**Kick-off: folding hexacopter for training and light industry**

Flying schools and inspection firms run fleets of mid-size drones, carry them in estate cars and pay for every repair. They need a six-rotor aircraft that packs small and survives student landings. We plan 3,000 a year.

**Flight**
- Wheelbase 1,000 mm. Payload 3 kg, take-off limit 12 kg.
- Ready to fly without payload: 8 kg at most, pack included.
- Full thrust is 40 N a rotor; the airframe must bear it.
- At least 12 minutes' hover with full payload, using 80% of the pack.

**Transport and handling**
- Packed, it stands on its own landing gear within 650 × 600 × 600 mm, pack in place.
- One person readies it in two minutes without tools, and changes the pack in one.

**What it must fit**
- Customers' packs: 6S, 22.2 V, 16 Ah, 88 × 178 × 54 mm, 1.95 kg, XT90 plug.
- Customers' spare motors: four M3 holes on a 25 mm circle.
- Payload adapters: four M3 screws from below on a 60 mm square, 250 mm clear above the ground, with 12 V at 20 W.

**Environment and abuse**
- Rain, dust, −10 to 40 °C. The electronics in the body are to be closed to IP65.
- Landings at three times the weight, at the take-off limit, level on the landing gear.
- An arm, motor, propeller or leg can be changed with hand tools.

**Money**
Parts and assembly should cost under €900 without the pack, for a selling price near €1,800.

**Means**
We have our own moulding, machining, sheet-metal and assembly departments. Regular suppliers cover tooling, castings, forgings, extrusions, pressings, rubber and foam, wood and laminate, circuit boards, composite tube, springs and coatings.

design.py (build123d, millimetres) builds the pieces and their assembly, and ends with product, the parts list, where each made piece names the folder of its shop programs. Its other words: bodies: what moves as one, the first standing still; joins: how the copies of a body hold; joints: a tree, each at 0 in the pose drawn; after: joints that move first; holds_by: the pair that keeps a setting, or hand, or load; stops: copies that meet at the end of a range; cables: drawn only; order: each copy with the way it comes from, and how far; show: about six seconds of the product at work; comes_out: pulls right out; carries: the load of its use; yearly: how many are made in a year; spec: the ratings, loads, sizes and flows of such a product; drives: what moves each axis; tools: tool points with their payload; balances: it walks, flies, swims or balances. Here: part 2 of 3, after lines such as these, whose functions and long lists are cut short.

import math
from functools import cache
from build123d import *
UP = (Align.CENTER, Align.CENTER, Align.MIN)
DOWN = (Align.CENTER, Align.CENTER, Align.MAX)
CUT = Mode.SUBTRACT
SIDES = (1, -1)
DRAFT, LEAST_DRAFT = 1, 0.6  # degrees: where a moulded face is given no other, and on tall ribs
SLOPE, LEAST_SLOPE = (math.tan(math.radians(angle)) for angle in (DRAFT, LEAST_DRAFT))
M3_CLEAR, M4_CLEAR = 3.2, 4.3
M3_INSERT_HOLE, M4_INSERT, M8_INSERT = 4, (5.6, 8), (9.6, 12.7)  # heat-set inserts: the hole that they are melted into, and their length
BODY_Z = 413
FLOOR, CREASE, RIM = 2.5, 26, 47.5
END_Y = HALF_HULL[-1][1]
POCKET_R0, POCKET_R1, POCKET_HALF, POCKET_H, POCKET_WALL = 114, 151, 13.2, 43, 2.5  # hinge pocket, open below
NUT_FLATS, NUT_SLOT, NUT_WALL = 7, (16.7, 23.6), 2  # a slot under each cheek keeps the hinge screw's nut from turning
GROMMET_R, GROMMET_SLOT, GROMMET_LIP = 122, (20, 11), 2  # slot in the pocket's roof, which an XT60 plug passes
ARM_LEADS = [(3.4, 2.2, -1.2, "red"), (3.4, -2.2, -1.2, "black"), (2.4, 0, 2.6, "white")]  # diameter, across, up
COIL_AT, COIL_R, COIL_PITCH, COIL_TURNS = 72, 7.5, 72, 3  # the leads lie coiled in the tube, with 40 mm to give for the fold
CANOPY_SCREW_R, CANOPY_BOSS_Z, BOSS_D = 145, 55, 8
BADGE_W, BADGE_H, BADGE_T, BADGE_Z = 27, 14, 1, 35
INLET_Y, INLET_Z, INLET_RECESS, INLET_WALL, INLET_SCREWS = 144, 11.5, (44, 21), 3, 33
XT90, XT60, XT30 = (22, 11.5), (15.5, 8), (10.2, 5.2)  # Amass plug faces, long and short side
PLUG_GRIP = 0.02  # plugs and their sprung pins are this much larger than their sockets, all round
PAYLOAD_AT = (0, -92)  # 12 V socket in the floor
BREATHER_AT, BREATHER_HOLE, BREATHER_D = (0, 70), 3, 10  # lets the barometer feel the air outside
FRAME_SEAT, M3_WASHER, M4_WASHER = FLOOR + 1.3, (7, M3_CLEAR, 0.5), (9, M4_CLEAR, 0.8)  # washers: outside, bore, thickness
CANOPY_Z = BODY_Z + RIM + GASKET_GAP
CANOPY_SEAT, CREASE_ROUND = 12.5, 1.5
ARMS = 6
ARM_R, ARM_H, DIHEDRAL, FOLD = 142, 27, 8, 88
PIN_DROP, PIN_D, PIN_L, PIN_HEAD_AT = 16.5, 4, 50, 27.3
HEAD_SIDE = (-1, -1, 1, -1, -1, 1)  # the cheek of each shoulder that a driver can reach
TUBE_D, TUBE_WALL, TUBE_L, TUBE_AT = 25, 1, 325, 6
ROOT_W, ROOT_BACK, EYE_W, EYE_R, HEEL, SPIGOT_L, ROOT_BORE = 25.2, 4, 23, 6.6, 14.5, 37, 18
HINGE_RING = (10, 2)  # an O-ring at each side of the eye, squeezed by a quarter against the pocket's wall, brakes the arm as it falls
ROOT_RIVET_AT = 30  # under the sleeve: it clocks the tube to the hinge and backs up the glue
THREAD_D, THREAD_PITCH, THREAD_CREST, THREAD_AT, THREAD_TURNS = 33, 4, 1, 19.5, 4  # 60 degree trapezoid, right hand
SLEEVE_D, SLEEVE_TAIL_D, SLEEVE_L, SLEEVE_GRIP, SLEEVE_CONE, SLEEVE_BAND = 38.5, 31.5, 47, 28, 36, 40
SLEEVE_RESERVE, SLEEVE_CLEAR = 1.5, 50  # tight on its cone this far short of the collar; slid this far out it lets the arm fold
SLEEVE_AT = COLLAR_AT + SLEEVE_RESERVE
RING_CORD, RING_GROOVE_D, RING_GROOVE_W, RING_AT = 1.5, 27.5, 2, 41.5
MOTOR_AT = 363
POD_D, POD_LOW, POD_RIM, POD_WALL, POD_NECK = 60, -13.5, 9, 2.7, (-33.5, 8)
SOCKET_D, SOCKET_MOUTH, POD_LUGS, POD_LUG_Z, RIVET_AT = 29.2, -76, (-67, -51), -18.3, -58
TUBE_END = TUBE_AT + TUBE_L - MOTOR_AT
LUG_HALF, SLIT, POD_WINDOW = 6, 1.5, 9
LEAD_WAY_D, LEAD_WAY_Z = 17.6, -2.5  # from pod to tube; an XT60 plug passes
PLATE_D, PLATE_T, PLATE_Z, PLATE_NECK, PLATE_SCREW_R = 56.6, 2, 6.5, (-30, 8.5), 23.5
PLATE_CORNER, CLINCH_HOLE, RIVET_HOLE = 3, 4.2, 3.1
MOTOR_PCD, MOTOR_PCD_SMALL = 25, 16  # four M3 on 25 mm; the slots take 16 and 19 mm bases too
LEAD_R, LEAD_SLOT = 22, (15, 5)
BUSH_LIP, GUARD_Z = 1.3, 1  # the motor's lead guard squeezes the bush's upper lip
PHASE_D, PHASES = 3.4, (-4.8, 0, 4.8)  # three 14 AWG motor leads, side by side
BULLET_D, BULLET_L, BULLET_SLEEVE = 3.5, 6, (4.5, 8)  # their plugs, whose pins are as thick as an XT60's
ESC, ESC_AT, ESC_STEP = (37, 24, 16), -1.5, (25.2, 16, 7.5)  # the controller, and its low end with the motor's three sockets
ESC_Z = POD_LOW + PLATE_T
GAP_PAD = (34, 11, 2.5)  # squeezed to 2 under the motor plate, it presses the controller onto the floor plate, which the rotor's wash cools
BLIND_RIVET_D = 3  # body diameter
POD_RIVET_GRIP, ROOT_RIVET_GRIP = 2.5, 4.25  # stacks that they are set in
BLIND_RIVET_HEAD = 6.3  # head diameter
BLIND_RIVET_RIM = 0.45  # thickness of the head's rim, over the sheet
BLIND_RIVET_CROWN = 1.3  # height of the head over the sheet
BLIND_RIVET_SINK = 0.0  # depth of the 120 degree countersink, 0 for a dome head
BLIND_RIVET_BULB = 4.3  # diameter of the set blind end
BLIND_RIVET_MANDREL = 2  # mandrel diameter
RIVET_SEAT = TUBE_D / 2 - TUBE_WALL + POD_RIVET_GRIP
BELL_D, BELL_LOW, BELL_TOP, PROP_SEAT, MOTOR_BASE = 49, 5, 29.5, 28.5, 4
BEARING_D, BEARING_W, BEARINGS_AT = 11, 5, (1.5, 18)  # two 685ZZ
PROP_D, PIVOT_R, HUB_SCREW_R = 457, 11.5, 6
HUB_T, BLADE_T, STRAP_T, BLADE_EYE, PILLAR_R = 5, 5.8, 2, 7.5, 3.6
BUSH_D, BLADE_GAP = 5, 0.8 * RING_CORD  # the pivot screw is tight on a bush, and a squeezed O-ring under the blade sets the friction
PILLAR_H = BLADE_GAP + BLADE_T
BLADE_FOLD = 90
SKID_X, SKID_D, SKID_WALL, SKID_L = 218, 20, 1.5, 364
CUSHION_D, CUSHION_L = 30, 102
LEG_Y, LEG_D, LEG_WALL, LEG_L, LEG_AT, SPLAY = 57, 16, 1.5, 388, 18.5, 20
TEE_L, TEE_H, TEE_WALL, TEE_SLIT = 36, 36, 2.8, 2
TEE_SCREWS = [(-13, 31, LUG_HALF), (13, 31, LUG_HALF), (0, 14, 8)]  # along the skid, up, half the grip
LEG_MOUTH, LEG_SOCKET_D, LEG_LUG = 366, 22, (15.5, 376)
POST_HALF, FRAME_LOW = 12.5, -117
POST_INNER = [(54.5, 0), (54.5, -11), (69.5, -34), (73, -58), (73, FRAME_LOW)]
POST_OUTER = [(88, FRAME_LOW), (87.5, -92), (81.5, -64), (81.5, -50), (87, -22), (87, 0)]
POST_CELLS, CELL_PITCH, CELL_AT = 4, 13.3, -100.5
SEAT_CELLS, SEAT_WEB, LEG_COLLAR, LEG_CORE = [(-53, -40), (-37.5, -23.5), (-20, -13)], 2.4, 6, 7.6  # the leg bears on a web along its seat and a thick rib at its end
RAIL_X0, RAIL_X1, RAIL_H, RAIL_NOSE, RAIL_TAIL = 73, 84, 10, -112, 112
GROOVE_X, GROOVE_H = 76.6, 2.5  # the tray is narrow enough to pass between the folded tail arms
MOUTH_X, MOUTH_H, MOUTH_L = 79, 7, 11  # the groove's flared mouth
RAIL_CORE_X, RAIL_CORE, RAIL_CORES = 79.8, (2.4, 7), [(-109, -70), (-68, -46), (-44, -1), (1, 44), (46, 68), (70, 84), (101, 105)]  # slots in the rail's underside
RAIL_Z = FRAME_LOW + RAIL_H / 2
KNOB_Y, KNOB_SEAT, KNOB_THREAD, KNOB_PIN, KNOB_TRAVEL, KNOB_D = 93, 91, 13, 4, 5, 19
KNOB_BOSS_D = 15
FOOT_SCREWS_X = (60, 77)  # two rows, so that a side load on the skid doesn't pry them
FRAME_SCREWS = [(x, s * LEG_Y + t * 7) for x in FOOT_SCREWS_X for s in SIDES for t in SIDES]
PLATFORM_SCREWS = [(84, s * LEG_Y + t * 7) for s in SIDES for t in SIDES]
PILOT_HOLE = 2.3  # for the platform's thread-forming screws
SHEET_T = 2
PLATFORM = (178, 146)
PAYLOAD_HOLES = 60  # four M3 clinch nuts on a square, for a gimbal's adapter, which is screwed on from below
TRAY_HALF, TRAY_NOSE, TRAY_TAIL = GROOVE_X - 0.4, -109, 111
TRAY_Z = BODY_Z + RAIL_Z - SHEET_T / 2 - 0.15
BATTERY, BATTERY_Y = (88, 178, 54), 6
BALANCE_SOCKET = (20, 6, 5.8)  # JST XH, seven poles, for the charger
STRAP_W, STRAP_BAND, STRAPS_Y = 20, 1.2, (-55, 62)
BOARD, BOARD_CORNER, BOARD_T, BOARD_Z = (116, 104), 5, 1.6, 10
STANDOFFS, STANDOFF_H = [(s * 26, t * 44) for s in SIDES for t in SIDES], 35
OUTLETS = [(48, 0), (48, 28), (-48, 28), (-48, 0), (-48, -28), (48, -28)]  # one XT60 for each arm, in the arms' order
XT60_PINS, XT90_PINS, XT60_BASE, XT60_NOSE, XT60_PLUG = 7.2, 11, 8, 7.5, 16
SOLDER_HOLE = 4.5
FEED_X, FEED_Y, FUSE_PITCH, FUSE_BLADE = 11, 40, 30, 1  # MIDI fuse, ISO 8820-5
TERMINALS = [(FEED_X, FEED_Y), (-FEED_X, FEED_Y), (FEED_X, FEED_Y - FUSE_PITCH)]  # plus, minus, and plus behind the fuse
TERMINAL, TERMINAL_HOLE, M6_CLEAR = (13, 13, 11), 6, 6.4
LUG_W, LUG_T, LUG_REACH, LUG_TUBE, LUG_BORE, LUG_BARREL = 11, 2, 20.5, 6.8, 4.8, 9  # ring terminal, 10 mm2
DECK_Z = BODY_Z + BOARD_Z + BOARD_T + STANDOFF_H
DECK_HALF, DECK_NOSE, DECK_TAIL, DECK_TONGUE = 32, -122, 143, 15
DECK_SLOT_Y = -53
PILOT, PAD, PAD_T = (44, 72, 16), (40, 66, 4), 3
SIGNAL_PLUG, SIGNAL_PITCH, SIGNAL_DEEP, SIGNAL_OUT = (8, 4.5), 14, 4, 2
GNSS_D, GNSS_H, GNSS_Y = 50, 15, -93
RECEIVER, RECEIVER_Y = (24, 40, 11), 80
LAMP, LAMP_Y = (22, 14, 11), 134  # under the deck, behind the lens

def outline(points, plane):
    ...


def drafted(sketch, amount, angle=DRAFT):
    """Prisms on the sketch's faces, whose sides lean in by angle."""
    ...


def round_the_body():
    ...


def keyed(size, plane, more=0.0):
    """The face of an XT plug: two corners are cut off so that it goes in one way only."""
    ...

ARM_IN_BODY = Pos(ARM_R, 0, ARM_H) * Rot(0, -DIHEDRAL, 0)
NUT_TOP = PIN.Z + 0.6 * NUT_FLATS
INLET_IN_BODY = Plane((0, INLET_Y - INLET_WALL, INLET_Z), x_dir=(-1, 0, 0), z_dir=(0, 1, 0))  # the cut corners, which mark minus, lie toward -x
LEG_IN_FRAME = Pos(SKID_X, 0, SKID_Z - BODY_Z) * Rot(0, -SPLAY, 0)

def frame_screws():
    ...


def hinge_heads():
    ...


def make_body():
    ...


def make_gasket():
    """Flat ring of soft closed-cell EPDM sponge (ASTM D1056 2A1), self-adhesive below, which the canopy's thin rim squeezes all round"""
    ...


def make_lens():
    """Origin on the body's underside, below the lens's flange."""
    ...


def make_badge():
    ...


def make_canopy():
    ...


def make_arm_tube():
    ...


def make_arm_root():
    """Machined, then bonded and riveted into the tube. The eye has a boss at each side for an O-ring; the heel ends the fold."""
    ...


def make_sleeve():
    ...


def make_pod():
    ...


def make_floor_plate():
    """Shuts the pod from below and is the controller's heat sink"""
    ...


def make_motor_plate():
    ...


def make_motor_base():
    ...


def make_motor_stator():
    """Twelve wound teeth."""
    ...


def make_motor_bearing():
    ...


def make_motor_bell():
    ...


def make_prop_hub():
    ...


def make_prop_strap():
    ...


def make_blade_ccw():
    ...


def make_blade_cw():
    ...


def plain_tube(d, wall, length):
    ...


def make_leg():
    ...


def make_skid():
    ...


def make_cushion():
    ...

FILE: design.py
def tee_socket():
    """Seat for a 16 mm tube, with a lead-in and a shoulder, and the slit through it."""
    with BuildPart() as socket:
        with BuildSketch(Plane.XZ):
            Polygon((0, LEG_AT), (LEG_D / 2, LEG_AT), (LEG_D / 2, TEE_H - 1), (LEG_D / 2 + 0.6, TEE_H), (0, TEE_H), align=None)
        revolve(axis=Axis.Z)
        with BuildSketch(Plane.XY.offset(LEG_AT)):
            SlotOverall(LEG_D - 1, 2 * LUG_HALF - 4, rotation=90)
        extrude(amount=-LEG_AT, taper=DRAFT)
        with BuildSketch(Plane.XZ):
            Trapezoid(TEE_SLIT - 0.4, TEE_H, 90.6, align=(Align.CENTER, Align.MIN))
        extrude(amount=TEE_L / 2, both=True)
    return socket.part


def make_tee():
    """Wraps round the skid (on y) and is slit up through the socket for the leg (on z); three screws draw it shut."""
    with BuildPart() as tee:
        Cylinder(SKID_D / 2 + TEE_WALL, TEE_L, rotation=(90, 0, 0))
        Cylinder(LEG_D / 2 + TEE_WALL, TEE_H, align=UP)
        fillet(tee.edges().filter_by(GeomType.BSPLINE), 3)
        with BuildSketch(Plane.YZ):
            with Locations((0, TEE_SCREWS[0][1])):
                SlotCenterToCenter(2 * TEE_SCREWS[1][0], 9)
        extrude(amount=LUG_HALF, both=True, taper=2)
        with BuildSketch(Plane.XZ):  # seat for a 20 mm tube
            Circle(SKID_D / 2)
        extrude(amount=TEE_L, both=True, mode=CUT)
        add(tee_socket(), mode=CUT)
        for side in SIDES:
            for y, z, half in TEE_SCREWS:
                with Locations(Pos(side * half, y, z) * Rot(0, 90 * side, 0)):
                    Cone(2.9, 3.1, 8, align=UP, mode=CUT)
                    Hole((M3_CLEAR if side > 0 else M3_INSERT_HOLE) / 2, half)
    return tee.part


def leg_seat():
    """Seat for a 16 mm tube, with a lead-in; it ends in the drill's point."""
    r, end = LEG_D / 2, LEG_AT + LEG_L
    with BuildPart() as seat:
        with BuildSketch(Plane(LEG_IN_FRAME * Plane.XZ.location)):
            Polygon((0, LEG_MOUTH), (r + 0.6, LEG_MOUTH), (r, LEG_MOUTH + 0.6), (r, end), (0, end + r * math.tan(math.radians(31))), align=None)
        revolve(axis=Axis.Z.located(LEG_IN_FRAME))
    return seat.part


def collar_core():
    """As much of the seat's collar as an upright core can form."""
    r, height = 5.8, 80
    with BuildPart() as core:
        with Locations((POST_OUTER[0][0] + r + 0.2, 0, FRAME_LOW)):
            Cone(r, r - 0.8, height, align=UP)
        with Locations(Plane(LEG_IN_FRAME).offset(LEG_MOUTH + LEG_COLLAR)):
            Box(height, height, height, align=UP, mode=CUT)
    return core.part


def leg_lugs():
    """The outer face of each pinch lug on the side frame at +x."""
    return [LEG_IN_FRAME * Pos(LEG_LUG[0], s * (LEG_Y + LUG_HALF), LEG_LUG[1]) * Rot(-90 * s, 0, 0) for s in SIDES]


def rail():
    with BuildPart() as part:
        with BuildSketch(Plane.YZ.offset(RAIL_X0)):
            with Locations(((RAIL_NOSE + RAIL_TAIL) / 2, FRAME_LOW)):
                Rectangle(RAIL_TAIL - RAIL_NOSE, 2 * RAIL_H)
        extrude(amount=RAIL_X1 - RAIL_X0, taper=DRAFT)
        split(bisect_by=Plane.XY.offset(FRAME_LOW))  # a slide forms the underside, which needs no draft
    return part.part


@cache
def post_cells():
    """Cells on the post's inner side; the upper ones reach into the leg's seat, which is drilled through their ribs."""
    leg, start = Plane(LEG_IN_FRAME), POST_INNER[0][0]
    with BuildPart() as reach:
        extrude(outline([(start - 1, FRAME_LOW), *[(x - 2.5, z) for x, z in POST_OUTER], (start - 1, 0)], Plane.XZ), amount=POST_HALF, both=True)
        with Locations(leg.offset(LEG_MOUTH + 2.5)):
            Box(25, 2 * POST_HALF, 50, align=(Align.MAX, Align.CENTER, Align.MIN))
            Cylinder(LEG_CORE, 50, align=UP)
        with Locations(leg.offset(LEG_MOUTH)):
            Cylinder(LEG_SOCKET_D / 2, LEG_COLLAR, align=UP, mode=CUT)
    with BuildPart() as cells:
        with BuildSketch(Plane.YZ.offset(start - 0.5), mode=Mode.PRIVATE) as mouths:
            with Locations((0, CELL_AT + CELL_PITCH * (POST_CELLS - 1) / 2)):
                with GridLocations(10.4, CELL_PITCH, 2, POST_CELLS):
                    Rectangle(8.8, CELL_PITCH - 1.6)
            for low, high in SEAT_CELLS:
                with Locations(*[(s * (SEAT_WEB + 8.6) / 2, low) for s in SIDES]):
                    Rectangle(8.6, high - low, align=(Align.CENTER, Align.MIN))
        add(drafted(mouths.sketch, 46, LEAST_DRAFT))
        add(reach.part, mode=Mode.INTERSECT)
    return cells.part


@cache
def post():
    """One post of a side frame with its leg socket, about y = 0."""
    leg, r, start = Plane(LEG_IN_FRAME), LEG_SOCKET_D / 2, POST_INNER[0][0]
    with BuildPart() as part:
        extrude(outline(POST_INNER + POST_OUTER, Plane.XZ), amount=POST_HALF + 1, both=True)
        with BuildSketch(leg.offset(LEG_MOUTH)):
            with BuildLine():
                ThreePointArc((0, -r), (r, 0), (0, r))
                Polyline((0, r), (-26, r + 0.6), (-26, -r - 0.6), (0, -r))
            make_face()
        extrude(amount=52)
        with BuildSketch(Plane(LEG_IN_FRAME * Plane.XZ.location)):
            with BuildLine():
                x, z = LEG_LUG
                ThreePointArc((x, z - 4.5), (x + 4.5, z), (x, z + 4.5))
                Polyline((x, z + 4.5), (6, z + 9), (6, z - 6), (x, z - 4.5))
            make_face()
        extrude(amount=LUG_HALF, both=True)
        extrude(outline([(start, POST_HALF), (start, -POST_HALF), (start + 65, -POST_HALF + 65 * LEAST_SLOPE), (start + 65, POST_HALF - 65 * LEAST_SLOPE)], Plane.XY), amount=FRAME_LOW, mode=Mode.INTERSECT)
        extrude(outline([(0, 0), (0, FRAME_LOW), *POST_INNER[::-1]], Plane.XZ), amount=POST_HALF + 1, both=True, mode=CUT)
        add(post_cells(), mode=CUT)
        add(collar_core(), mode=CUT)
        with BuildSketch(leg.offset(LEG_MOUTH - 1)):
            Polygon((6.5, -SLIT / 2), (22, -SLIT / 2 - 0.3), (22, SLIT / 2 + 0.3), (6.5, SLIT / 2), align=None)
        extrude(amount=27, mode=CUT)
        with BuildSketch():  # cored between and beside the four inserts
            inner, outer = FOOT_SCREWS_X
            with Locations(((inner + outer) / 2, 0)):
                Rectangle(6, 19)
            with Locations((outer + 6.5, 0)):
                Rectangle(2.2, 19)
                Rectangle(outer + 9.5 - inner, 3.4, align=(Align.MAX, Align.CENTER))
        extrude(amount=-8.5, taper=DRAFT, mode=CUT)
    return part.part


def groove():
    """Shut at the nose, where it stops the tray, and flared at the tail, where the tray goes in."""
    def section(y, bottom, height):
        lip = height / 2 + (bottom - RAIL_X0) * SLOPE
        return outline([(RAIL_X0, RAIL_Z - lip), (bottom, RAIL_Z - height / 2), (bottom, RAIL_Z + height / 2), (RAIL_X0, RAIL_Z + lip)], Plane.XZ.offset(-y))

    with BuildPart() as part:
        loft([section(TRAY_NOSE, GROOVE_X, GROOVE_H), section(RAIL_TAIL - MOUTH_L, GROOVE_X, GROOVE_H), section(RAIL_TAIL, MOUTH_X, MOUTH_H)], ruled=True)
    return part.part


@cache
def frame_moulding():
    """The side frame on +x, as it leaves the mould."""
    with BuildPart() as frame:
        add(rail())
        with BuildSketch(Plane.YZ.offset(RAIL_X0)):
            with Locations((KNOB_Y, RAIL_Z)):
                Circle(KNOB_BOSS_D / 2)
        extrude(amount=KNOB_SEAT - RAIL_X0, taper=DRAFT)
        with Locations(*[(0, s * LEG_Y) for s in SIDES]):
            add(post())
        add(groove(), mode=CUT)
        with Locations(Pos(KNOB_SEAT, KNOB_Y, RAIL_Z) * Rot(0, 90, 0)):
            Cone(M8_INSERT[0] / 2 - KNOB_THREAD * LEAST_SLOPE, M8_INSERT[0] / 2, KNOB_THREAD, align=DOWN, mode=CUT)
            Hole(KNOB_PIN / 2 + 0.4, KNOB_SEAT - RAIL_X0)
        with Locations(*FRAME_SCREWS):
            Hole(M4_INSERT[0] / 2, M4_INSERT[1] + 1)
        with Locations(*[(x, y, FRAME_LOW) for x, y in PLATFORM_SCREWS]):
            Cylinder(PILOT_HOLE / 2, 9, align=UP, mode=CUT)
        with BuildSketch(Plane.XY.offset(FRAME_LOW)):  # cored along the rail and between the pilot holes
            for start, end in RAIL_CORES:
                with Locations((RAIL_CORE_X, (start + end) / 2)):
                    Rectangle(RAIL_CORE[0], end - start)
            with Locations(*[(PLATFORM_SCREWS[0][0], s * LEG_Y) for s in SIDES]):
                Rectangle(*RAIL_CORE)
        extrude(amount=RAIL_CORE[1], taper=DRAFT, mode=CUT)
    return frame.part


@cache
def make_frame_left():
    with BuildPart() as frame:
        add(frame_moulding())
        with Locations(*[(0, s * LEG_Y) for s in SIDES]):
            add(leg_seat(), mode=CUT)
        with Locations(*leg_lugs()):
            Hole(M3_INSERT_HOLE / 2, 2 * LUG_HALF)
    return frame.part


def make_frame_right():
    with BuildPart() as frame:
        add(make_frame_left())
        mirror(about=Plane.YZ, mode=Mode.REPLACE)
    return frame.part


def platform_screws():
    return [(s * x, y) for s in SIDES for x, y in PLATFORM_SCREWS]


def payload_nuts():
    return [(s * PAYLOAD_HOLES / 2, t * PAYLOAD_HOLES / 2) for s in SIDES for t in SIDES]


def make_platform():
    with BuildPart() as plate:
        with BuildSketch():
            RectangleRounded(*PLATFORM, 3)
            with Locations(*platform_screws()):
                Circle(M3_CLEAR / 2, mode=CUT)
            with Locations(*payload_nuts()):
                Circle(CLINCH_HOLE / 2, mode=CUT)
        extrude(amount=SHEET_T)
    return plate.part


def make_tray():
    """Its nose stops against the grooves' ends, where the two pins drop into its notches."""
    notch, tip = KNOB_PIN / 2 + 0.4, KNOB_SEAT - KNOB_THREAD - KNOB_TRAVEL - 1
    side = [(TRAY_HALF, TRAY_NOSE), (TRAY_HALF, KNOB_Y - notch), (tip, KNOB_Y - notch), (tip, KNOB_Y + notch), (TRAY_HALF, KNOB_Y + notch), (TRAY_HALF, TRAY_TAIL)]
    with BuildPart() as tray:
        with BuildSketch() as face:
            Polygon(*side, *[(-x, y) for x, y in side[::-1]], align=None)
            fillet(face.vertices(), 1)
            with Locations(*[(s * (BATTERY[0] / 2 + 1.2), y) for s in SIDES for y in STRAPS_Y]):
                SlotOverall(STRAP_W + 5, 4, rotation=90, mode=CUT)
            with Locations(*[(0, y) for y in (TRAY_NOSE + 7, TRAY_NOSE + 16, TRAY_TAIL - 7)]):
                SlotOverall(44, 5, mode=CUT)  # finger grips, and ways for a third strap
        extrude(amount=SHEET_T)
    return tray.part


def make_deck():
    """Carries the avionics above the power board"""
    side = [(DECK_HALF - 8, DECK_NOSE), (DECK_HALF, DECK_NOSE + 20), (DECK_HALF, 60), (DECK_TONGUE, 115), (DECK_TONGUE, DECK_TAIL)]
    with BuildPart() as deck:
        with BuildSketch() as face:
            Polygon(*side, *[(-x, y) for x, y in side[::-1]], align=None)
            fillet(face.vertices(), 5)
            with Locations(*STANDOFFS):
                Circle(M3_CLEAR / 2, mode=CUT)
            with Locations((0, DECK_SLOT_Y)):
                SlotOverall(38, 16, mode=CUT)  # the plugs on the board's nose are reached through it
            with Locations((0, LAMP_Y - 20)):
                SlotOverall(12, 7, mode=CUT)  # for the lamp's lead and its plug
        extrude(amount=SHEET_T)
    return deck.part


def make_power_board():
    with BuildPart() as board:
        with BuildSketch():
            RectangleRounded(*BOARD, BOARD_CORNER)
            with Locations(*STANDOFFS):
                Circle(M3_CLEAR / 2, mode=CUT)
            with Locations(*[(x, y + s * XT60_PINS / 2) for x, y in OUTLETS for s in SIDES]):
                Circle(SOLDER_HOLE / 2, mode=CUT)
            with Locations(*TERMINALS):
                Circle(TERMINAL_HOLE / 2, mode=CUT)
        extrude(amount=BOARD_T)
    return board.part


def make_damping_pad():
    with BuildPart() as pad:
        with BuildSketch():
            RectangleRounded(*PAD)
        extrude(amount=PAD_T)
    return pad.part


# ---------------------------------------------------------------- bought parts

def case(size, corner, edge):
    with BuildPart() as part:
        with BuildSketch():
            RectangleRounded(size[0], size[1], corner)
        extrude(amount=size[2])
        chamfer(part.edges().group_by(Axis.Z)[-1], edge)
    return part.part


def make_speed_controller():
    """Origin on its underside, on the motor's axis."""
    with BuildPart() as controller:
        with Locations((ESC_AT, 0)):
            add(case(ESC, 3, 0.8))
        with Locations((ESC_STEP[0] / 2, 0)):
            add(case(ESC_STEP, 2, 0.4))
        with Locations(*[(LEAD_R, y, ESC_STEP[2]) for y in PHASES]):
            Hole(BULLET_D / 2, BULLET_L + 0.3)
    return controller.part


def make_motor_plug():
    with BuildPart() as plug:
        Cylinder(BULLET_D / 2 + PLUG_GRIP, BULLET_L, align=DOWN)
        chamfer(plug.edges().group_by(Axis.Z)[0], 0.5)
        Cylinder(BULLET_SLEEVE[0] / 2, BULLET_SLEEVE[1], align=UP)
    return plug.part


def make_gap_pad():
    with BuildPart() as pad:
        Box(*GAP_PAD, align=UP)
    return pad.part


def make_breather():
    with BuildPart() as patch:
        Cylinder(BREATHER_D / 2, 0.3, align=UP)
    return patch.part


def signal_sockets():
    """One for each motor, in the arms' order; then supply and satellite receiver at the nose, lamp and radio at the tail."""
    x, y, z = (size / 2 for size in PILOT)
    sides = [(math.copysign(1, across), along and math.copysign(SIGNAL_PITCH, along)) for across, along in OUTLETS]
    return [*[Plane((s * x, along, z), x_dir=(0, s, 0), z_dir=(s, 0, 0)) for s, along in sides],
            *[Plane((s * SIGNAL_PITCH / 2, t * y, z), x_dir=(-t, 0, 0), z_dir=(0, t, 0)) for t in (-1, 1) for s in SIDES]]


def make_autopilot():
    with BuildPart() as pilot:
        add(case(PILOT, 4, 1.5))
        for socket in signal_sockets():
            extrude(keyed(SIGNAL_PLUG, socket), amount=-SIGNAL_DEEP, mode=CUT)
    return pilot.part


def make_signal_plug():
    with BuildPart() as plug:
        extrude(keyed(SIGNAL_PLUG, Plane.XY.offset(-SIGNAL_DEEP), PLUG_GRIP), amount=SIGNAL_DEEP + SIGNAL_OUT)
    return plug.part


def make_gnss():
    with BuildPart() as puck:
        Cylinder(GNSS_D / 2, GNSS_H, align=UP)
        fillet(puck.edges().group_by(Axis.Z)[-1], 6)
    return puck.part


def make_receiver():
    return case(RECEIVER, 2, 0.8)


def make_status_lamp():
    return case(LAMP, 2, 0.8)


def make_battery():
    with BuildPart() as pack:
        Box(*BATTERY, align=UP)
        fillet(pack.edges().filter_by(Axis.Y), 3)
        with Locations((-BATTERY[0] / 4 - 4, BATTERY[1] / 2, BATTERY[2] - 12)):
            Box(*BALANCE_SOCKET, align=(Align.CENTER, Align.MAX, Align.CENTER), mode=CUT)
    return pack.part


def make_battery_strap():
    low, high = -SHEET_T, BATTERY[2]
    with BuildPart() as strap:
        with BuildSketch(Plane.XZ):
            with Locations((0, (low + high) / 2)):
                RectangleRounded(BATTERY[0] + 2 * STRAP_BAND, high - low + 2 * STRAP_BAND, 1 + STRAP_BAND)
                RectangleRounded(BATTERY[0], high - low, 1, mode=CUT)
        extrude(amount=STRAP_W / 2, both=True)
    return strap.part


def make_inlet():
    """XT90 panel socket; z = 0 is the face of its flange, which lies inside the wall."""
    with BuildPart() as inlet:
        with BuildSketch():
            RectangleRounded(INLET_SCREWS + 7, XT90[1] + 3, 3)
            with GridLocations(INLET_SCREWS, 0, 2, 1):
                Circle(1.5, mode=CUT)
        extrude(amount=-5)
        extrude(keyed(XT90, Plane.XY.offset(-12)), amount=12 + INLET_WALL + 4)
        extrude(keyed(XT90, Plane.XY.offset(-4), -1.2), amount=12, mode=CUT)
        with Locations((0, 0, -4)):
            with GridLocations(XT90_PINS, 0, 2, 1):
                Cylinder(2.25, 9, align=UP)
    return inlet.part


def make_battery_plug():
    """XT90 plug on the pack's leads"""
    with BuildPart() as plug:
        extrude(keyed(XT90, Plane.XY.offset(-4), -1.25), amount=11)
        extrude(keyed(XT90, Plane.XY.offset(INLET_WALL + 4)), amount=14)
        with Locations((0, 0, -4)):
            with GridLocations(XT90_PINS, 0, 2, 1):
                Cylinder(2.25, 10, align=UP, mode=CUT)
    return plug.part


def make_arm_socket():
    with BuildPart() as socket:
        extrude(keyed(XT60, Plane.XY), amount=XT60_BASE)
        extrude(keyed(XT60, Plane.XY, -1), amount=XT60_BASE + XT60_NOSE)
        with Locations((0, 0, XT60_BASE)):
            with GridLocations(XT60_PINS, 0, 2, 1):
                Cylinder(BULLET_D / 2, XT60_NOSE, align=UP, mode=CUT)
        with GridLocations(XT60_PINS, 0, 2, 1):
            Cylinder(SOLDER_HOLE / 2 - 0.12, BOARD_T + 1, align=DOWN)
    return socket.part


def make_arm_plug():
    with BuildPart() as plug:
        extrude(keyed(XT60, Plane.XY), amount=XT60_PLUG)
        extrude(keyed(XT60, Plane.XY, -0.95), amount=XT60_NOSE + 0.2, mode=CUT)
        with Locations((0, 0, 1)):
            with GridLocations(XT60_PINS, 0, 2, 1):
                Cylinder(BULLET_D / 2 + PLUG_GRIP, XT60_NOSE, align=UP)
    return plug.part


def make_payload_socket():
    with BuildPart() as socket:
        extrude(keyed(XT30, Plane.XY, 3), amount=2)
        extrude(keyed(XT30, Plane.XY.offset(-FLOOR - 1), 1.25), amount=FLOOR + 9)
        extrude(keyed(XT30, Plane.XY.offset(-FLOOR - 1)), amount=6, mode=CUT)
    return socket.part


def make_payload_cap():
    """Origin at the socket's mouth"""
    with BuildPart() as cap:
        extrude(keyed(XT30, Plane.XY, 0.2), amount=4)
        extrude(keyed(XT30, Plane.XY, -1), amount=4, mode=CUT)  # clears the pins
        extrude(keyed(XT30, Plane.XY, 2.5), amount=-1.5)
    return cap.part


def make_terminal():
    with BuildPart() as terminal:
        add(case(TERMINAL, 0.8, 0.5))
        Cylinder(TERMINAL_HOLE / 2 - 0.1, BOARD_T + 1, align=DOWN)
        with Locations((0, 0, TERMINAL[2])):
            Hole(3, TERMINAL[2] - 1)
    return terminal.part


def make_fuse():
    with BuildPart() as fuse:
        with BuildSketch():
            RectangleRounded(12, FUSE_PITCH + 11, 2)
            with GridLocations(0, FUSE_PITCH, 1, 2):
                Circle(M6_CLEAR / 2, mode=CUT)
        extrude(amount=FUSE_BLADE)
        with Locations((0, 0, -3)):
            add(case((12.5, 15.5, 7), 1, 0.5))
    return fuse.part


def make_lug():
    """Origin under the palm; the lead leaves along +x."""
    neck = LUG_REACH - LUG_BARREL
    with BuildPart() as lug:
        with BuildSketch():
            Circle(LUG_W / 2)
            Rectangle(LUG_W / 2 + 0.1, LUG_W, align=(Align.MIN, Align.CENTER))
            Circle(M6_CLEAR / 2, mode=CUT)
        extrude(amount=LUG_T)
        for x, width, height, corner in ((LUG_W / 2, LUG_W, LUG_T, 0.4), (neck, LUG_TUBE, LUG_TUBE, LUG_TUBE / 2 - 0.02)):
            with BuildSketch(Plane.YZ.offset(x)):
                with Locations((0, height / 2)):
                    RectangleRounded(width, height, corner)
        loft()
        with BuildSketch(Plane.YZ.offset(neck)):
            with Locations((0, LUG_TUBE / 2)):
                Circle(LUG_TUBE / 2)
                Circle(LUG_BORE / 2, mode=CUT)
        extrude(amount=LUG_BARREL)
    return lug.part


def make_plunger_body():
    with BuildPart() as body:
        Cylinder(4, KNOB_THREAD, align=DOWN)
        chamfer(body.edges().group_by(Axis.Z)[0], 0.6)
        with BuildSketch():
            RegularPolygon(5, 6, major_radius=False)
        extrude(amount=4)
        Cylinder(KNOB_PIN / 2 + 0.03, 4 * KNOB_THREAD, mode=CUT)
    return body.part


def make_plunger_knob():
    tip, r = -KNOB_THREAD - KNOB_TRAVEL, KNOB_D / 2
    with BuildPart() as knob:
        with BuildSketch(Plane.XZ):
            Polygon((0, tip), (KNOB_PIN / 2 - 0.4, tip), (KNOB_PIN / 2, tip + 0.4), (KNOB_PIN / 2, 4), (5.5, 4), (5.5, 9), (r, 11), (r, 16), (r - 1, 17), (0, 17), align=None)
        revolve(axis=Axis.Z)
    return knob.part


def make_grommet():
    """Slit at one side, it is laid round the leads and squeezed shut in its slot; drawn shut"""
    length, width = GROMMET_SLOT
    with BuildPart() as grommet:
        for z, height, more in ((-GROMMET_LIP, GROMMET_LIP, 3), (0, POCKET_WALL, 1.1), (POCKET_WALL, GROMMET_LIP, 3)):
            with BuildSketch(Plane.XY.offset(z)):
                SlotOverall(length + more, width + more, rotation=90)
            extrude(amount=height)
        chamfer(grommet.edges().group_by(Axis.Z)[0], 1.4)
        for d, across, up, _ in ARM_LEADS:
            with Locations((up, across)):
                Hole(d / 2)
    return grommet.part


def make_lead_bush():
    """Laid round the motor's three leads, it grips them and shuts the slot in the motor plate"""
    length, width = LEAD_SLOT
    with BuildPart() as bush:
        for z, height, more in ((-BUSH_LIP, BUSH_LIP, 1.6), (0, PLATE_T, 0), (PLATE_T, BUSH_LIP, 1.6)):
            with BuildSketch(Plane.XY.offset(z)):
                SlotOverall(length + more, width + more, rotation=90)
            extrude(amount=height)
        with Locations(*[(0, y) for y in PHASES]):
            Hole(PHASE_D / 2)
    return bush.part


def o_ring(bore, cord=RING_CORD):
    with BuildPart() as ring:
        Torus((bore + cord) / 2, cord / 2)
    return ring.part

def screw(kind, d, length):
    """Origin under the head, shank toward -z; a countersunk screw's is on top of its head."""
    r = d / 2
    head = {"ISO4762": [(0.92 * d, 0), (0.92 * d, 0.9 * d), (0.83 * d, d), (0, d)],
            "ISO7380": [(min(0.95 * d, 5.25), 0), (min(0.95 * d, 5.25), 0.08 * d), (0.75 * d, 0.36 * d), (0.4 * d, 0.55 * d), (0, 0.55 * d)],
            "TAPPING": [(0.95 * d, 0), (0.95 * d, 0.48 * d), (0.62 * d, 0.83 * d), (0, 0.83 * d)],
            "ISO10642": [(1.12 * d, 0), (0, 0)]}[kind]
    neck = (r, -0.62 * d if kind == "ISO10642" else 0)
    point = 0.8 * d if kind == "TAPPING" else 0.12 * d
    with BuildPart() as part:
        with BuildSketch(Plane.XZ):
            Polygon((0, -length), (max(r - point, 0.3), -length), (r, point - length), neck, *head, align=None)
        revolve(axis=Axis.Z)
        with BuildSketch(Plane.XY.offset(head[-1][1])):
            RegularPolygon((0.42 if kind == "ISO4762" else 0.32) * d, 6, major_radius=False)
        extrude(amount=-0.4 * d, mode=CUT)
    return part.part


def insert(d, hole, length, slope=0.0):
    """Drawn at the size of its hole, without the knurl that melts into it"""
    with BuildPart() as part:
        with BuildSketch(Plane.XZ):
            Polygon((d / 2, 0), (d / 2, -length), (hole / 2 - slope * length, -length), (hole / 2, 0), align=None)
        revolve(axis=Axis.Z)
    return part.part


def make_clinch_nut():
    with BuildPart() as nut:
        Cylinder(3.15, 1.5, align=UP)
        Cylinder(CLINCH_HOLE / 2, 0.9, align=DOWN)
        Hole(1.5)
    return nut.part


def make_hinge_nut():
    with BuildPart() as nut:
        Cylinder(0.58 * NUT_FLATS, 3.2, align=UP)
        chamfer(nut.edges().filter_by(GeomType.CIRCLE), 0.45)
        with BuildSketch():
            RegularPolygon(NUT_FLATS / 2, 6, major_radius=False, rotation=30)
        extrude(amount=3.2, mode=Mode.INTERSECT)
        Cylinder(3.3, 5, align=UP)  # holds the nylon ring
        chamfer(nut.edges().group_by(Axis.Z)[-1], 0.5)
        Hole(PIN_D / 2)
    return nut.part


def washer(outside, bore, thickness):
    return plain_tube(outside, (outside - bore) / 2, thickness)


def make_standoff():
    flats, stud, pitch = 5.5, 6, 0.5
    with BuildPart() as standoff:
        Cylinder(0.59 * flats, STANDOFF_H, align=UP)
        chamfer(standoff.edges().filter_by(GeomType.CIRCLE), 0.08 * flats)
        with BuildSketch():
            RegularPolygon(flats / 2, 6, major_radius=False, rotation=30)
        extrude(amount=STANDOFF_H, mode=Mode.INTERSECT)
        with Locations((0, 0, STANDOFF_H)):
            Hole(1.5, stud)
        Cylinder(1.5 - 0.65 * pitch, 1.5 * pitch, align=DOWN)
        with Locations((0, 0, -1.5 * pitch)):
            Cylinder(1.5, stud - 1.5 * pitch, align=DOWN)
        chamfer(standoff.edges().group_by(Axis.Z)[0], 0.6 * pitch)
    return standoff.part


def blind_rivet_body(grip):
    bore, back = BLIND_RIVET_MANDREL / 2, -grip
    with BuildPart() as body:
        with BuildSketch(Plane.XZ):
            with BuildLine():
                Polyline((BLIND_RIVET_HEAD / 2, BLIND_RIVET_RIM), (BLIND_RIVET_HEAD / 2, 0), (BLIND_RIVET_D / 2, -BLIND_RIVET_SINK), (BLIND_RIVET_D / 2, back))
                Spline((BLIND_RIVET_D / 2, back), (BLIND_RIVET_BULB / 2, back - 0.4 * BLIND_RIVET_D), (0.54 * BLIND_RIVET_D, back - BLIND_RIVET_D), tangents=((1, 0), (-0.2, -1)))  # swollen by the mandrel
                Polyline((0.54 * BLIND_RIVET_D, back - BLIND_RIVET_D), (bore, back - BLIND_RIVET_D), (bore, BLIND_RIVET_CROWN))
                ThreePointArc((bore, BLIND_RIVET_CROWN), (0.32 * BLIND_RIVET_HEAD, BLIND_RIVET_RIM + 0.72 * (BLIND_RIVET_CROWN - BLIND_RIVET_RIM)), (BLIND_RIVET_HEAD / 2, BLIND_RIVET_RIM))
            make_face()
        revolve(axis=Axis.Z)
    return body.part


def blind_rivet_mandrel(grip):
    top, tail = 0.3 * BLIND_RIVET_CROWN, -grip - BLIND_RIVET_D
    with BuildPart() as mandrel:
        with Locations((0, 0, (top + tail) / 2)):
            Cylinder(BLIND_RIVET_MANDREL / 2, top - tail)  # broken off inside the head
        with Locations((0, 0, tail - 0.2 * BLIND_RIVET_D)):
            Cylinder(0.46 * BLIND_RIVET_D, 0.4 * BLIND_RIVET_D)
        fillet(mandrel.edges().group_by(Axis.Z)[0], 0.25 * BLIND_RIVET_D)
    return mandrel.part


# ---------------------------------------------------------------- places

BODY = Pos(0, 0, BODY_Z)
ALONG_X, TO_NOSE, TO_TAIL, FLIP = Rot(0, 90, 0), Rot(90, 0, 0), Rot(-90, 0, 0), Rot(180, 0, 0)  # where a part's z points
SHOULDERS = [BODY * turn for turn in round_the_body()]
ARM = [shoulder * ARM_IN_BODY for shoulder in SHOULDERS]
POD = [arm * Pos(MOTOR_AT, 0, 0) for arm in ARM]
RIVETS = [pod * Pos(RIVET_AT, 0, RIVET_SEAT) for pod in POD]
ROOT_RIVETS = [arm * Pos(ROOT_RIVET_AT, 0, -TUBE_D / 2) * FLIP for arm in ARM]
MOTOR = [pod * Pos(0, 0, PLATE_Z + PLATE_T) for pod in POD]
HUB = [motor * Pos(0, 0, PROP_SEAT) for motor in MOTOR]
BLADES = [[hub * Rot(0, 0, turn) * Pos(PIVOT_R, 0, HUB_T + BLADE_GAP + BLADE_T / 2) for turn in (90, -90)] for hub in HUB]
PIVOTS = [place * Pos(0, 0, -BLADE_GAP - BLADE_T / 2) for pair in BLADES for place in pair]
SPIN = [1 if k % 2 else -1 for k in range(ARMS)]  # 1: counter-clockwise from above
GEAR = [Rot(0, 0, turn) * BODY * LEG_IN_FRAME for turn in (0, 180)]
LEGS = [gear * Pos(0, s * LEG_Y, 0) for gear in GEAR for s in SIDES]
LEG_CLAMPS = [gear * Pos(LEG_LUG[0], s * LEG_Y, LEG_LUG[1]) * Rot(-90 * s, 0, 0) for gear in GEAR for s in SIDES]
KNOBS = [Pos(s * KNOB_SEAT, KNOB_Y, BODY_Z + RAIL_Z) * Rot(0, 90 * s, 0) for s in SIDES]
INLET = BODY * INLET_IN_BODY.location
BOARD_TOP = BODY_Z + BOARD_Z + BOARD_T
TERMINAL_TOP = BOARD_TOP + TERMINAL[2]
LUGS = [Pos(x, y, TERMINAL_TOP + under) * Rot(0, 0, 90) for (x, y), under in zip(TERMINALS, (FUSE_BLADE, 0))]
OUTLET = [Pos(x, y, BOARD_TOP) * Rot(0, 0, -math.copysign(90, x)) for x, y in OUTLETS]
DECK_TOP = DECK_Z + SHEET_T
AUTOPILOT = Pos(0, 0, DECK_TOP + PAD_T)
SIGNALS = [AUTOPILOT * socket.location for socket in signal_sockets()]
CANOPY_SEATS = [s * Pos(CANOPY_SCREW_R, 0, CANOPY_Z - BODY_Z + CANOPY_SEAT) for s in SHOULDERS]


def four(radius, z):
    return [Rot(0, 0, 45 + 90 * k) * Pos(radius, 0, z) for k in range(4)]


if __name__ == "__main__":
    tube, root, sleeve, ring, pod, plate = make_arm_tube(), make_arm_root(), make_sleeve(), o_ring(TUBE_D), make_pod(), make_motor_plate()
    base, stator, bearing, bell, esc = make_motor_base(), make_motor_stator(), make_motor_bearing(), make_motor_bell(), make_speed_controller()
    hub, strap, ccw, cw, gap_pad, hinge_nut = make_prop_hub(), make_prop_strap(), make_blade_ccw(), make_blade_cw(), make_gap_pad(), make_hinge_nut()
    m3_washer, m4_washer, pivot_bush, pivot_ring = washer(*M3_WASHER), washer(*M4_WASHER), washer(BUSH_D, M3_CLEAR, PILLAR_H), o_ring(BUSH_D)
    leg, skid, cushion, tee = make_leg(), make_skid(), make_cushion(), make_tee()
    grommet, bush, clinch, standoff, floor_plate, hinge_ring = make_grommet(), make_lead_bush(), make_clinch_nut(), make_standoff(), make_floor_plate(), o_ring(*HINGE_RING)
    rivet, mandrel, root_rivet, root_mandrel = (part(grip) for grip in (POD_RIVET_GRIP, ROOT_RIVET_GRIP) for part in (blind_rivet_body, blind_rivet_mandrel))
    bullet, signal_plug, terminal, lug = make_motor_plug(), make_signal_plug(), make_terminal(), make_lug()
    socket, plug, band, plunger, knob = make_arm_socket(), make_arm_plug(), make_battery_strap(), make_plunger_body(), make_plunger_knob()
    m3x6, m3x12, m3x14, m3x16, m3x18 = (screw("ISO4762", 3, length) for length in (6, 12, 14, 16, 18))
    b3x6, b3x8, b3x12, b3x25 = (screw("ISO7380", 3, length) for length in (6, 8, 12, 25))
    b4x12, b6x10, hinge_screw, tapping = screw("ISO7380", 4, 12), screw("ISO7380", 6, 10), screw("ISO10642", PIN_D, PIN_L), screw("TAPPING", 2.9, 9.5)
    short_insert, long_insert, big_insert, knob_insert = insert(3, M3_INSERT_HOLE, 4), insert(3, M3_INSERT_HOLE, 6), insert(4, *M4_INSERT), insert(8, *M8_INSERT, LEAST_SLOPE)
    assembly = Compound(children=[
        BODY * make_body(),  # Body-1
        Pos(0, 0, BODY_Z + RIM) * make_gasket(),  # Gasket-1
        Pos(0, 0, CANOPY_Z) * make_canopy(),  # Canopy-1
        *[s * Pos(CANOPY_SCREW_R, 0, CANOPY_BOSS_Z) * long_insert for s in SHOULDERS],  # Canopy insert
        *[place * m3_washer for place in CANOPY_SEATS],  # Canopy washer
        *[place * Pos(0, 0, M3_WASHER[2]) * b3x12 for place in CANOPY_SEATS],  # Canopy screw
        Pos(0, END_Y, BODY_Z) * make_lens(),  # Lens-1
        Pos(0, BADGE_T - END_Y, BODY_Z + BADGE_Z) * TO_NOSE * make_badge(),  # Nose plate-1
        INLET * make_inlet(),  # Power inlet-1
        *[INLET * Pos(s * INLET_SCREWS / 2, 0, INLET_WALL) * b3x8 for s in SIDES],  # Inlet screw
        BODY * Pos(*PAYLOAD_AT, FLOOR) * make_payload_socket(),  # Payload socket-1
        BODY * Pos(*PAYLOAD_AT, -1) * make_payload_cap(),  # Payload cap-1
        BODY * Pos(*BREATHER_AT, FLOOR) * make_breather(),  # Breather-1
        *[s * Pos(GROMMET_R, 0, POCKET_H) * grommet for s in SHOULDERS],  # Grommet
        *[BODY * Pos(x, y, BOARD_Z) * long_insert for x, y in STANDOFFS],  # Board insert
        Pos(0, 0, BODY_Z + BOARD_Z) * make_power_board(),  # Power board-1
        *[place * socket for place in OUTLET],  # Arm socket
        *[place * Pos(0, 0, XT60_BASE) * plug for place in OUTLET],  # Arm plug
        *[Pos(x, y, BOARD_TOP) * terminal for x, y in TERMINALS],  # Terminal
        Pos(FEED_X, FEED_Y - FUSE_PITCH / 2, TERMINAL_TOP) * make_fuse(),  # Main fuse-1
        *[place * lug for place in LUGS],  # Lug
        *[Pos(x, y, TERMINAL_TOP + under) * b6x10 for (x, y), under in zip(TERMINALS, (FUSE_BLADE + LUG_T, LUG_T, FUSE_BLADE))],  # Terminal screw
        *[Pos(x, y, BOARD_TOP) * standoff for x, y in STANDOFFS],  # Standoff
        Pos(0, 0, DECK_Z) * make_deck(),  # Deck-1
        *[Pos(x, y, DECK_TOP) * m3x6 for x, y in STANDOFFS],  # Deck screw
        Pos(0, 0, DECK_TOP) * make_damping_pad(),  # Damping pad-1
        AUTOPILOT * make_autopilot(),  # Autopilot-1
        *[place * signal_plug for place in SIGNALS],  # Signal plug
        Pos(0, GNSS_Y, DECK_TOP) * make_gnss(),  # Satellite receiver-1
        Pos(0, RECEIVER_Y, DECK_TOP) * make_receiver(),  # Radio receiver-1
        Pos(0, LAMP_Y, DECK_Z) * FLIP * make_status_lamp(),  # Status lamp-1
        BODY * make_frame_left(),  # Left side frame-1
        BODY * make_frame_right(),  # Right side frame-1
        *[BODY * Pos(x, y, 0) * big_insert for x, y in frame_screws()],  # Frame insert
        *[BODY * Pos(x, y, FRAME_SEAT) * m4_washer for x, y in frame_screws()],  # Frame washer
        *[BODY * Pos(x, y, FRAME_SEAT + M4_WASHER[2]) * b4x12 for x, y in frame_screws()],  # Frame screw
        BODY * Pos(0, 0, FRAME_LOW - SHEET_T) * make_platform(),  # Platform-1
        *[BODY * Pos(x, y, FRAME_LOW) * clinch for x, y in payload_nuts()],  # Payload nut
        *[BODY * Pos(x, y, FRAME_LOW - SHEET_T) * FLIP * tapping for x, y in platform_screws()],  # Platform screw
        *[place * knob_insert for place in KNOBS],  # Plunger insert
        KNOBS[0] * plunger,  # Left plunger body-1
        KNOBS[1] * plunger,  # Right plunger body-1
        KNOBS[0] * knob,  # Left plunger knob-1
        KNOBS[1] * knob,  # Right plunger knob-1
        Pos(0, 0, TRAY_Z) * make_tray(),  # Tray-1
        Pos(0, BATTERY_Y, TRAY_Z + SHEET_T) * make_battery(),  # Battery-1
        *[Pos(0, y, TRAY_Z + SHEET_T) * band for y in STRAPS_Y],  # Battery strap
        INLET * make_battery_plug(),  # Battery plug-1
        *[place * Pos(0, 0, LEG_AT) * leg for place in LEGS],  # Leg
        *[place * Pos(0, 0, LUG_HALF) * m3_washer for place in LEG_CLAMPS],  # Leg washer
        *[place * Pos(0, 0, LUG_HALF + M3_WASHER[2]) * m3x12 for place in LEG_CLAMPS],  # Leg screw
        *[place * FLIP * Pos(0, 0, LUG_HALF) * short_insert for place in LEG_CLAMPS],  # Leg insert
        *[gear * TO_NOSE * Pos(0, 0, -SKID_L / 2) * skid for gear in GEAR],  # Skid
        *[gear * Rot(-90 * s, 0, 0) * Pos(0, 0, SKID_L / 2 - CUSHION_L) * cushion for gear in GEAR for s in SIDES],  # Cushion
        *[place * tee for place in LEGS],  # Tee
        *[place * Pos(half, y, z) * ALONG_X * m3x12 for place in LEGS for y, z, half in TEE_SCREWS[:2]],  # Tee screw
        *[place * Pos(half, y, z) * ALONG_X * m3x16 for place in LEGS for y, z, half in TEE_SCREWS[2:]],  # Skid screw
        *[place * Pos(-half, y, z) * Rot(0, -90, 0) * short_insert for place in LEGS for y, z, half in TEE_SCREWS],  # Tee insert
        *[BODY * place * hinge_screw for place in hinge_heads()],  # Hinge screw
        *[BODY * place * Pos(0, 0, -PIN_HEAD_AT - NUT_SLOT[0]) * FLIP * hinge_nut for place in hinge_heads()],  # Hinge nut
        *[arm * root for arm in ARM],  # Arm root
        *[arm * Pos(TUBE_AT, 0, 0) * tube for arm in ARM],  # Arm tube
        *[place * root_rivet for place in ROOT_RIVETS],  # Root rivet body
        *[place * root_mandrel for place in ROOT_RIVETS],  # Root rivet mandrel
        *[arm * Pos(0, s * (EYE_W + 0.75 * HINGE_RING[1]) / 2, -PIN_DROP) * TO_NOSE * hinge_ring for arm in ARM for s in SIDES],  # Hinge ring
        *[arm * Pos(SLEEVE_AT, 0, 0) * sleeve for arm in ARM],  # Lock sleeve
        *[arm * Pos(SLEEVE_AT + RING_AT, 0, 0) * ALONG_X * ring for arm in ARM],  # Sleeve ring
        *[place * pod for place in POD],  # Motor pod
        *[place * Pos(x, -LUG_HALF, POD_LUG_Z) * TO_NOSE * m3x12 for place in POD for x in POD_LUGS],  # Pinch screw
        *[place * Pos(x, LUG_HALF, POD_LUG_Z) * TO_TAIL * short_insert for place in POD for x in POD_LUGS],  # Pinch insert
        *[place * rivet for place in RIVETS],  # Blind rivet body
        *[place * mandrel for place in RIVETS],  # Blind rivet mandrel
        *[place * Pos(0, 0, POD_LOW) * floor_plate for place in POD],  # Floor plate
        *[place * Pos(0, 0, ESC_Z) * esc for place in POD],  # Speed controller
        *[place * Pos(LEAD_R, y, ESC_Z + ESC_STEP[2]) * bullet for place in POD for y in PHASES],  # Motor plug
        *[place * Pos(ESC_AT, 0, ESC_Z + ESC[2]) * gap_pad for place in POD],  # Gap pad
        *[place * Pos(0, 0, PLATE_Z) * plate for place in POD],  # Motor plate
        *[place * Pos(LEAD_R, 0, PLATE_Z) * bush for place in POD],  # Lead bush
        *[place * at * clinch for place in MOTOR for at in four(PLATE_SCREW_R, 0)],  # Plate nut
        *[place * at * FLIP * b3x25 for place in POD for at in four(PLATE_SCREW_R, POD_LOW)],  # Plate screw
        *[place * base for place in MOTOR],  # Motor base
        *[place * stator for place in MOTOR],  # Motor stator
        *[place * Pos(0, 0, z) * bearing for place in MOTOR for z in BEARINGS_AT],  # Motor bearing
        *[place * bell for place in MOTOR],  # Motor bell
        *[place * at * FLIP * b3x6 for place in MOTOR for at in four(MOTOR_PCD / 2, -PLATE_T)],  # Motor screw
        *[place * hub for place in HUB],  # Propeller hub
        *[place * Pos(0, 0, HUB_T + PILLAR_H) * strap for place in HUB],  # Propeller strap
        *[place * ccw for pair, spin in zip(BLADES, SPIN) if spin > 0 for place in pair],  # CCW blade
        *[place * cw for pair, spin in zip(BLADES, SPIN) if spin < 0 for place in pair],  # CW blade
        *[place * pivot_bush for place in PIVOTS],  # Blade bush
        *[place * Pos(0, 0, BLADE_GAP / 2) * pivot_ring for place in PIVOTS],  # Blade ring
        *[place * Pos(0, 0, PILLAR_H + STRAP_T) * m3x14 for place in PIVOTS],  # Blade screw
        *[place * Pos(s * HUB_SCREW_R, 0, HUB_T + PILLAR_H + STRAP_T) * m3x18 for place in HUB for s in SIDES],  # Hub screw
    ])


# ---------------------------------------------------------------- the product

X, Y, Z = (1, 0, 0), (0, 1, 0), (0, 0, 1)
NUMBERS = range(1, ARMS + 1)
UNSCREWED, AT_THE_POD = (360 * travel / THREAD_PITCH for travel in (SLEEVE_CLEAR, MOTOR_AT + SOCKET_MOUTH - SLEEVE_AT - SLEEVE_L))
UNPLUGGED = 28
TRAY_OUT = RAIL_TAIL - TRAY_NOSE + 5


def point(place, x=0, y=0, z=0):
    return [round(v, 3) for v in (place * Pos(x, y, z)).position]


def way(place, x, y, z):
    return [round(v, 6) for v in ((place * Pos(x, y, z)).position - place.position).normalized()]


def copies(name, n=1, each=1):
    """The copies of a piece in the n-th set, where a set has `each` of them."""
    return [f"{name}-{(n - 1) * each + k + 1}" for k in range(each)]


def blades(n):
    return copies("CCW blade" if SPIN[n - 1] > 0 else "CW blade", (n + 1) // 2, 2)


def made(folder, material, finish, **more):
    return {"folder": folder, "material": material, "finish": finish, **more}


def bought(name, material, finish, grams, **more):
    return {"bought": name, "material": material, "finish": finish, "grams": grams, **more}


def tapped(d, pitch, start, end, male=False):
    return {"male": male, "d": d, "pitch": pitch, "from": list(start), "to": list(end)}


def put(names, come_from=None, travel=0, **more):
    step = {"put": [names] if isinstance(names, str) else names, **more}
    return {**step, "from": list(come_from), "travel": travel} if come_from else step


def motor_parts(n):
    return [f"Motor base-{n}", f"Motor stator-{n}", *copies("Motor bearing", n, 2)]


def arm_bodies(n):
    return {
        f"arm {n}": [*(f"{name}-{n}" for name in ("Arm root", "Arm tube", "Root rivet body", "Root rivet mandrel", "Motor pod", "Blind rivet body", "Blind rivet mandrel")),
                     *(f"{name}-{n}" for name in ("Floor plate", "Speed controller", "Gap pad", "Motor plate", "Lead bush")), *motor_parts(n), *copies("Motor plug", n, 3), *copies("Hinge ring", n, 2),
                     *copies("Pinch screw", n, 2), *copies("Pinch insert", n, 2), *copies("Plate nut", n, 4), *copies("Plate screw", n, 4), *copies("Motor screw", n, 4)],
        f"sleeve {n}": [f"Lock sleeve-{n}", f"Sleeve ring-{n}"],
        f"propeller {n}": [f"Motor bell-{n}", f"Propeller hub-{n}", f"Propeller strap-{n}",
                           *(copy for name in ("Blade bush", "Blade ring", "Blade screw", "Hub screw") for copy in copies(name, n, 2))],
        **{f"blade {n}{side}": [name] for side, name in zip("ab", blades(n))},
    }


def arm_joints(n):
    arm, motor = ARM[n - 1], MOTOR[n - 1]
    return [
        {"name": f"fold {n}", "type": "hinge", "on": "frame", "moves": f"arm {n}", "at": point(arm, 0, 0, -PIN_DROP), "axis": way(arm, *Y), "range": [0, FOLD], "after": {f"lock {n}": UNSCREWED},
         "holds_by": [f"Lock sleeve-{n}", "Body-1"]},
        # After four turns the sleeve is off its thread and slides along the tube without turning
        {"name": f"lock {n}", "type": "screw", "on": f"arm {n}", "moves": f"sleeve {n}", "at": point(arm, SLEEVE_AT), "axis": way(arm, *X), "pitch": THREAD_PITCH, "range": [0, AT_THE_POD],
         "comes_out": True, "holds_by": [f"Sleeve ring-{n}", f"Arm tube-{n}"]},
        {"name": f"rotor {n}", "type": "hinge", "on": f"arm {n}", "moves": f"propeller {n}", "at": point(motor), "axis": way(motor, 0, 0, SPIN[n - 1])},
        *[{"name": f"blade {n}{side}", "type": "hinge", "on": f"propeller {n}", "moves": f"blade {n}{side}", "at": point(place), "axis": way(place, 0, 0, sign), "range": [-BLADE_FOLD, BLADE_FOLD],
           "holds_by": [ring, name]} for side, sign, place, name, ring in zip("ab", SIDES, BLADES[n - 1], blades(n), copies("Blade ring", n, 2))],
    ]


def arm_joins(n):
    return [
        [f"Arm root-{n}", f"Arm tube-{n}", "glue"],  # epoxy on the abraded tube and primed spigot, riveted while it is wet; 0.1 mm glass beads in it keep the carbon off the aluminium
        [f"Motor pod-{n}", f"Arm tube-{n}", "clamp"], *[[f"{kind} rivet mandrel-{n}", f"{kind} rivet body-{n}", "press"] for kind in ("Blind", "Root")],
        *[[f"Gap pad-{n}", f"{name}-{n}", "glue"] for name in ("Speed controller", "Motor plate")],  # the pad's own sticky faces; the controller's underside lies in thermal paste
        *[[name, f"Motor pod-{n}", "press"] for name in copies("Pinch insert", n, 2)], [f"Canopy insert-{n}", "Body-1", "press"],  # knurled, and melted in
        *[[name, f"Motor plate-{n}", "press"] for name in copies("Plate nut", n, 4)],  # clinched: the sheet flows into the shank's undercut
        [f"Arm socket-{n}", "Power board-1", "solder"], [f"Grommet-{n}", "Body-1", "press"],
        [f"Arm plug-{n}", f"Arm socket-{n}", "press"], *[[name, f"Speed controller-{n}", "press"] for name in copies("Motor plug", n, 3)],  # held by sprung contacts, and pulled by hand
    ]


def arm_order(n):
    arm = ARM[n - 1]
    out, back, left, right, up, down = (way(arm, *(s * v for v in axis)) for axis in (X, Y, Z) for s in SIDES)
    return [
        {"group": f"tube {n}", "steps": [put(f"Arm tube-{n}"), put(f"Arm root-{n}", back, SPIGOT_L + 3), put([f"Root rivet body-{n}", f"Root rivet mandrel-{n}"], down, 12),
                                         *[put(ring, side, 5) for ring, side in zip(copies("Hinge ring", n, 2), (left, right))]]},
        put(f"@tube {n}", down, 45),
        put(f"Hinge nut-{n}", (0, 0, -1), NUT_TOP + 2),
        put(f"Hinge screw-{n}", way(arm, 0, HEAD_SIDE[n - 1], 0), PIN_L + 3),
        {"group": f"lock {n}", "steps": [put(f"Lock sleeve-{n}"), put(f"Sleeve ring-{n}", out, 10)]},
        put(f"@lock {n}", path=[[v * length for v in out] for length in (6 * THREAD_PITCH, TUBE_L - 20)], lead=THREAD_PITCH, at=point(arm)),
        {"group": f"pod {n}", "steps": [put(f"Motor pod-{n}"), put(copies("Pinch insert", n, 2), left, 8)]},
        put(f"@pod {n}", out, 45),
        put(copies("Pinch screw", n, 2), right, 15),
        put([f"Blind rivet body-{n}", f"Blind rivet mandrel-{n}"], up, 12),
        # Motor and controller are plugged together and tried on the bench; their loom is drawn through pod, tube, root and roof with its plugs on.
        {"group": f"motor {n}", "steps": [put([*motor_parts(n), f"Motor bell-{n}"]), put(f"Lead bush-{n}", down, 6)]},
        {"group": f"controller {n}", "steps": [put(f"Speed controller-{n}"), put([*copies("Motor plug", n, 3), f"Gap pad-{n}"], up, 18)]},
        {"group": f"drive {n}", "steps": [put(f"Motor plate-{n}"), put(copies("Plate nut", n, 4), up, 5), put(f"@motor {n}", up, 10), put(copies("Motor screw", n, 4), down, 10), put(f"@controller {n}", down, 10)]},
        put(f"@drive {n}", up, 30),
        put(f"Floor plate-{n}", down, 8),
        put(copies("Plate screw", n, 4), down, 28),
        put(f"Grommet-{n}", Z, 10),
    ]


def propeller_order(n):
    up = way(ARM[n - 1], *Z)
    stack = [copies("Blade bush", n, 2), copies("Blade ring", n, 2), blades(n), f"Propeller strap-{n}", copies("Blade screw", n, 2)]
    return [
        {"group": f"propeller {n}", "steps": [put(f"Propeller hub-{n}"), *[put(names, up, 15) for names in stack]]},
        put(f"@propeller {n}", up, 10),
        put(copies("Hub screw", n, 2), up, 20),
    ]


def gear_order(n):
    gear, side = GEAR[n - 1], ("Left", "Right")[n - 1]
    out, inward, ahead, behind, up, down = (way(gear, *(s * v for v in axis)) for axis in (X, Y, Z) for s in SIDES)
    legs = [(2 * n - 1, ahead, behind), (2 * n, behind, ahead)]
    return [
        {"group": f"side {n}", "steps": [put(f"{side} side frame-1"), put(copies("Frame insert", n, 8), Z, 12), put(f"Plunger insert-{n}", way(KNOBS[n - 1], *Z), 16),
                                         *[put(f"Leg insert-{k}", middle, 15) for k, _, middle in legs]]},
        put(f"@side {n}", (0, 0, -1), 20),
        put(copies("Frame washer", n, 8), Z, 60),
        put(copies("Frame screw", n, 8), Z, 70),
        put([f"{side} plunger body-1", f"{side} plunger knob-1"], way(KNOBS[n - 1], *Z), 22),
        *[{"group": f"tee {k}", "steps": [put(f"Tee-{k}"), put(copies("Tee insert", k, 3), inward, 12)]} for k, _, _ in legs],
        {"group": f"gear {n}", "steps": [put(f"Skid-{n}"), *[put(f"@tee {k}", end, SKID_L / 2) for k, end, _ in legs], put(copies("Leg", n, 2), up, 25),
                                         put([*copies("Tee screw", n, 4), *copies("Skid screw", n, 2)], out, 22), *[put(f"Cushion-{k}", end, CUSHION_L + 5) for k, end, _ in legs]]},
        put(f"@gear {n}", down, 45),
        *[put(f"{name}-{k}", end, 20) for k, end, _ in legs for name in ("Leg washer", "Leg screw")],
    ]


def lead(d, colour, *stations):
    return {"d": d, "finish": f"{colour} rubber", "through": [[body, point(place, *at), way(place, *heading)] for body, place, at, heading in stations]}


def arm_leads(n):
    """A 14 AWG pair and a two-core signal lead through grommet, root and tube to the controller, and three 14 AWG leads from their plugs up into the motor."""
    arm, shoulder, pod, name = ARM[n - 1], SHOULDERS[n - 1], POD[n - 1], f"arm {n}"
    x, y = OUTLETS[n - 1]
    side = math.copysign(1, x)

    def run(across, up):
        bend, roof, down = 12, POCKET_H + POCKET_WALL + GROMMET_LIP, (0, 0, -1)
        turns = [math.atan2(up, across) + k * math.pi / 2 for k in range(4 * COIL_TURNS + 1)]
        coil = [(name, arm, (COIL_AT + k * COIL_PITCH / 4, COIL_R * math.cos(a), COIL_R * math.sin(a)), (COIL_PITCH / (math.tau * COIL_R), -math.sin(a), math.cos(a))) for k, a in enumerate(turns)]
        return [("frame", shoulder, (GROMMET_R - bend, across, roof + bend + up), X), *[("frame", shoulder, (GROMMET_R + up, across, z), down) for z in (roof, POCKET_H - GROMMET_LIP)],
                (name, arm, (-ROOT_BACK, across, up), X), (name, arm, (TUBE_AT + SPIGOT_L, across, up), X), *coil,
                *[(name, pod, (at, across, up + LEAD_WAY_Z), X) for at in (TUBE_END, ESC_AT - ESC[0] / 2)]]

    plug_top = BOARD_TOP + XT60_BASE + XT60_PLUG
    pair = [lead(d, colour, ("frame", Pos(x, y), (0, s * side * XT60_PINS / 2, plug_top), Z), *run(across, up)) for s, (d, across, up, colour) in zip(SIDES, ARM_LEADS)]
    d, across, up, colour = ARM_LEADS[-1]
    signal = lead(d, colour, ("frame", SIGNALS[n - 1], (0, 0, SIGNAL_OUT), Z), *run(across, up))
    phases = [lead(PHASE_D, "black", (name, pod, (LEAD_R, across, ESC_Z + ESC_STEP[2] + BULLET_SLEEVE[1]), Z), (name, MOTOR[n - 1], (LEAD_R, across, GUARD_Z + 2), Z)) for across in PHASES]
    return [*pair, signal, *phases]
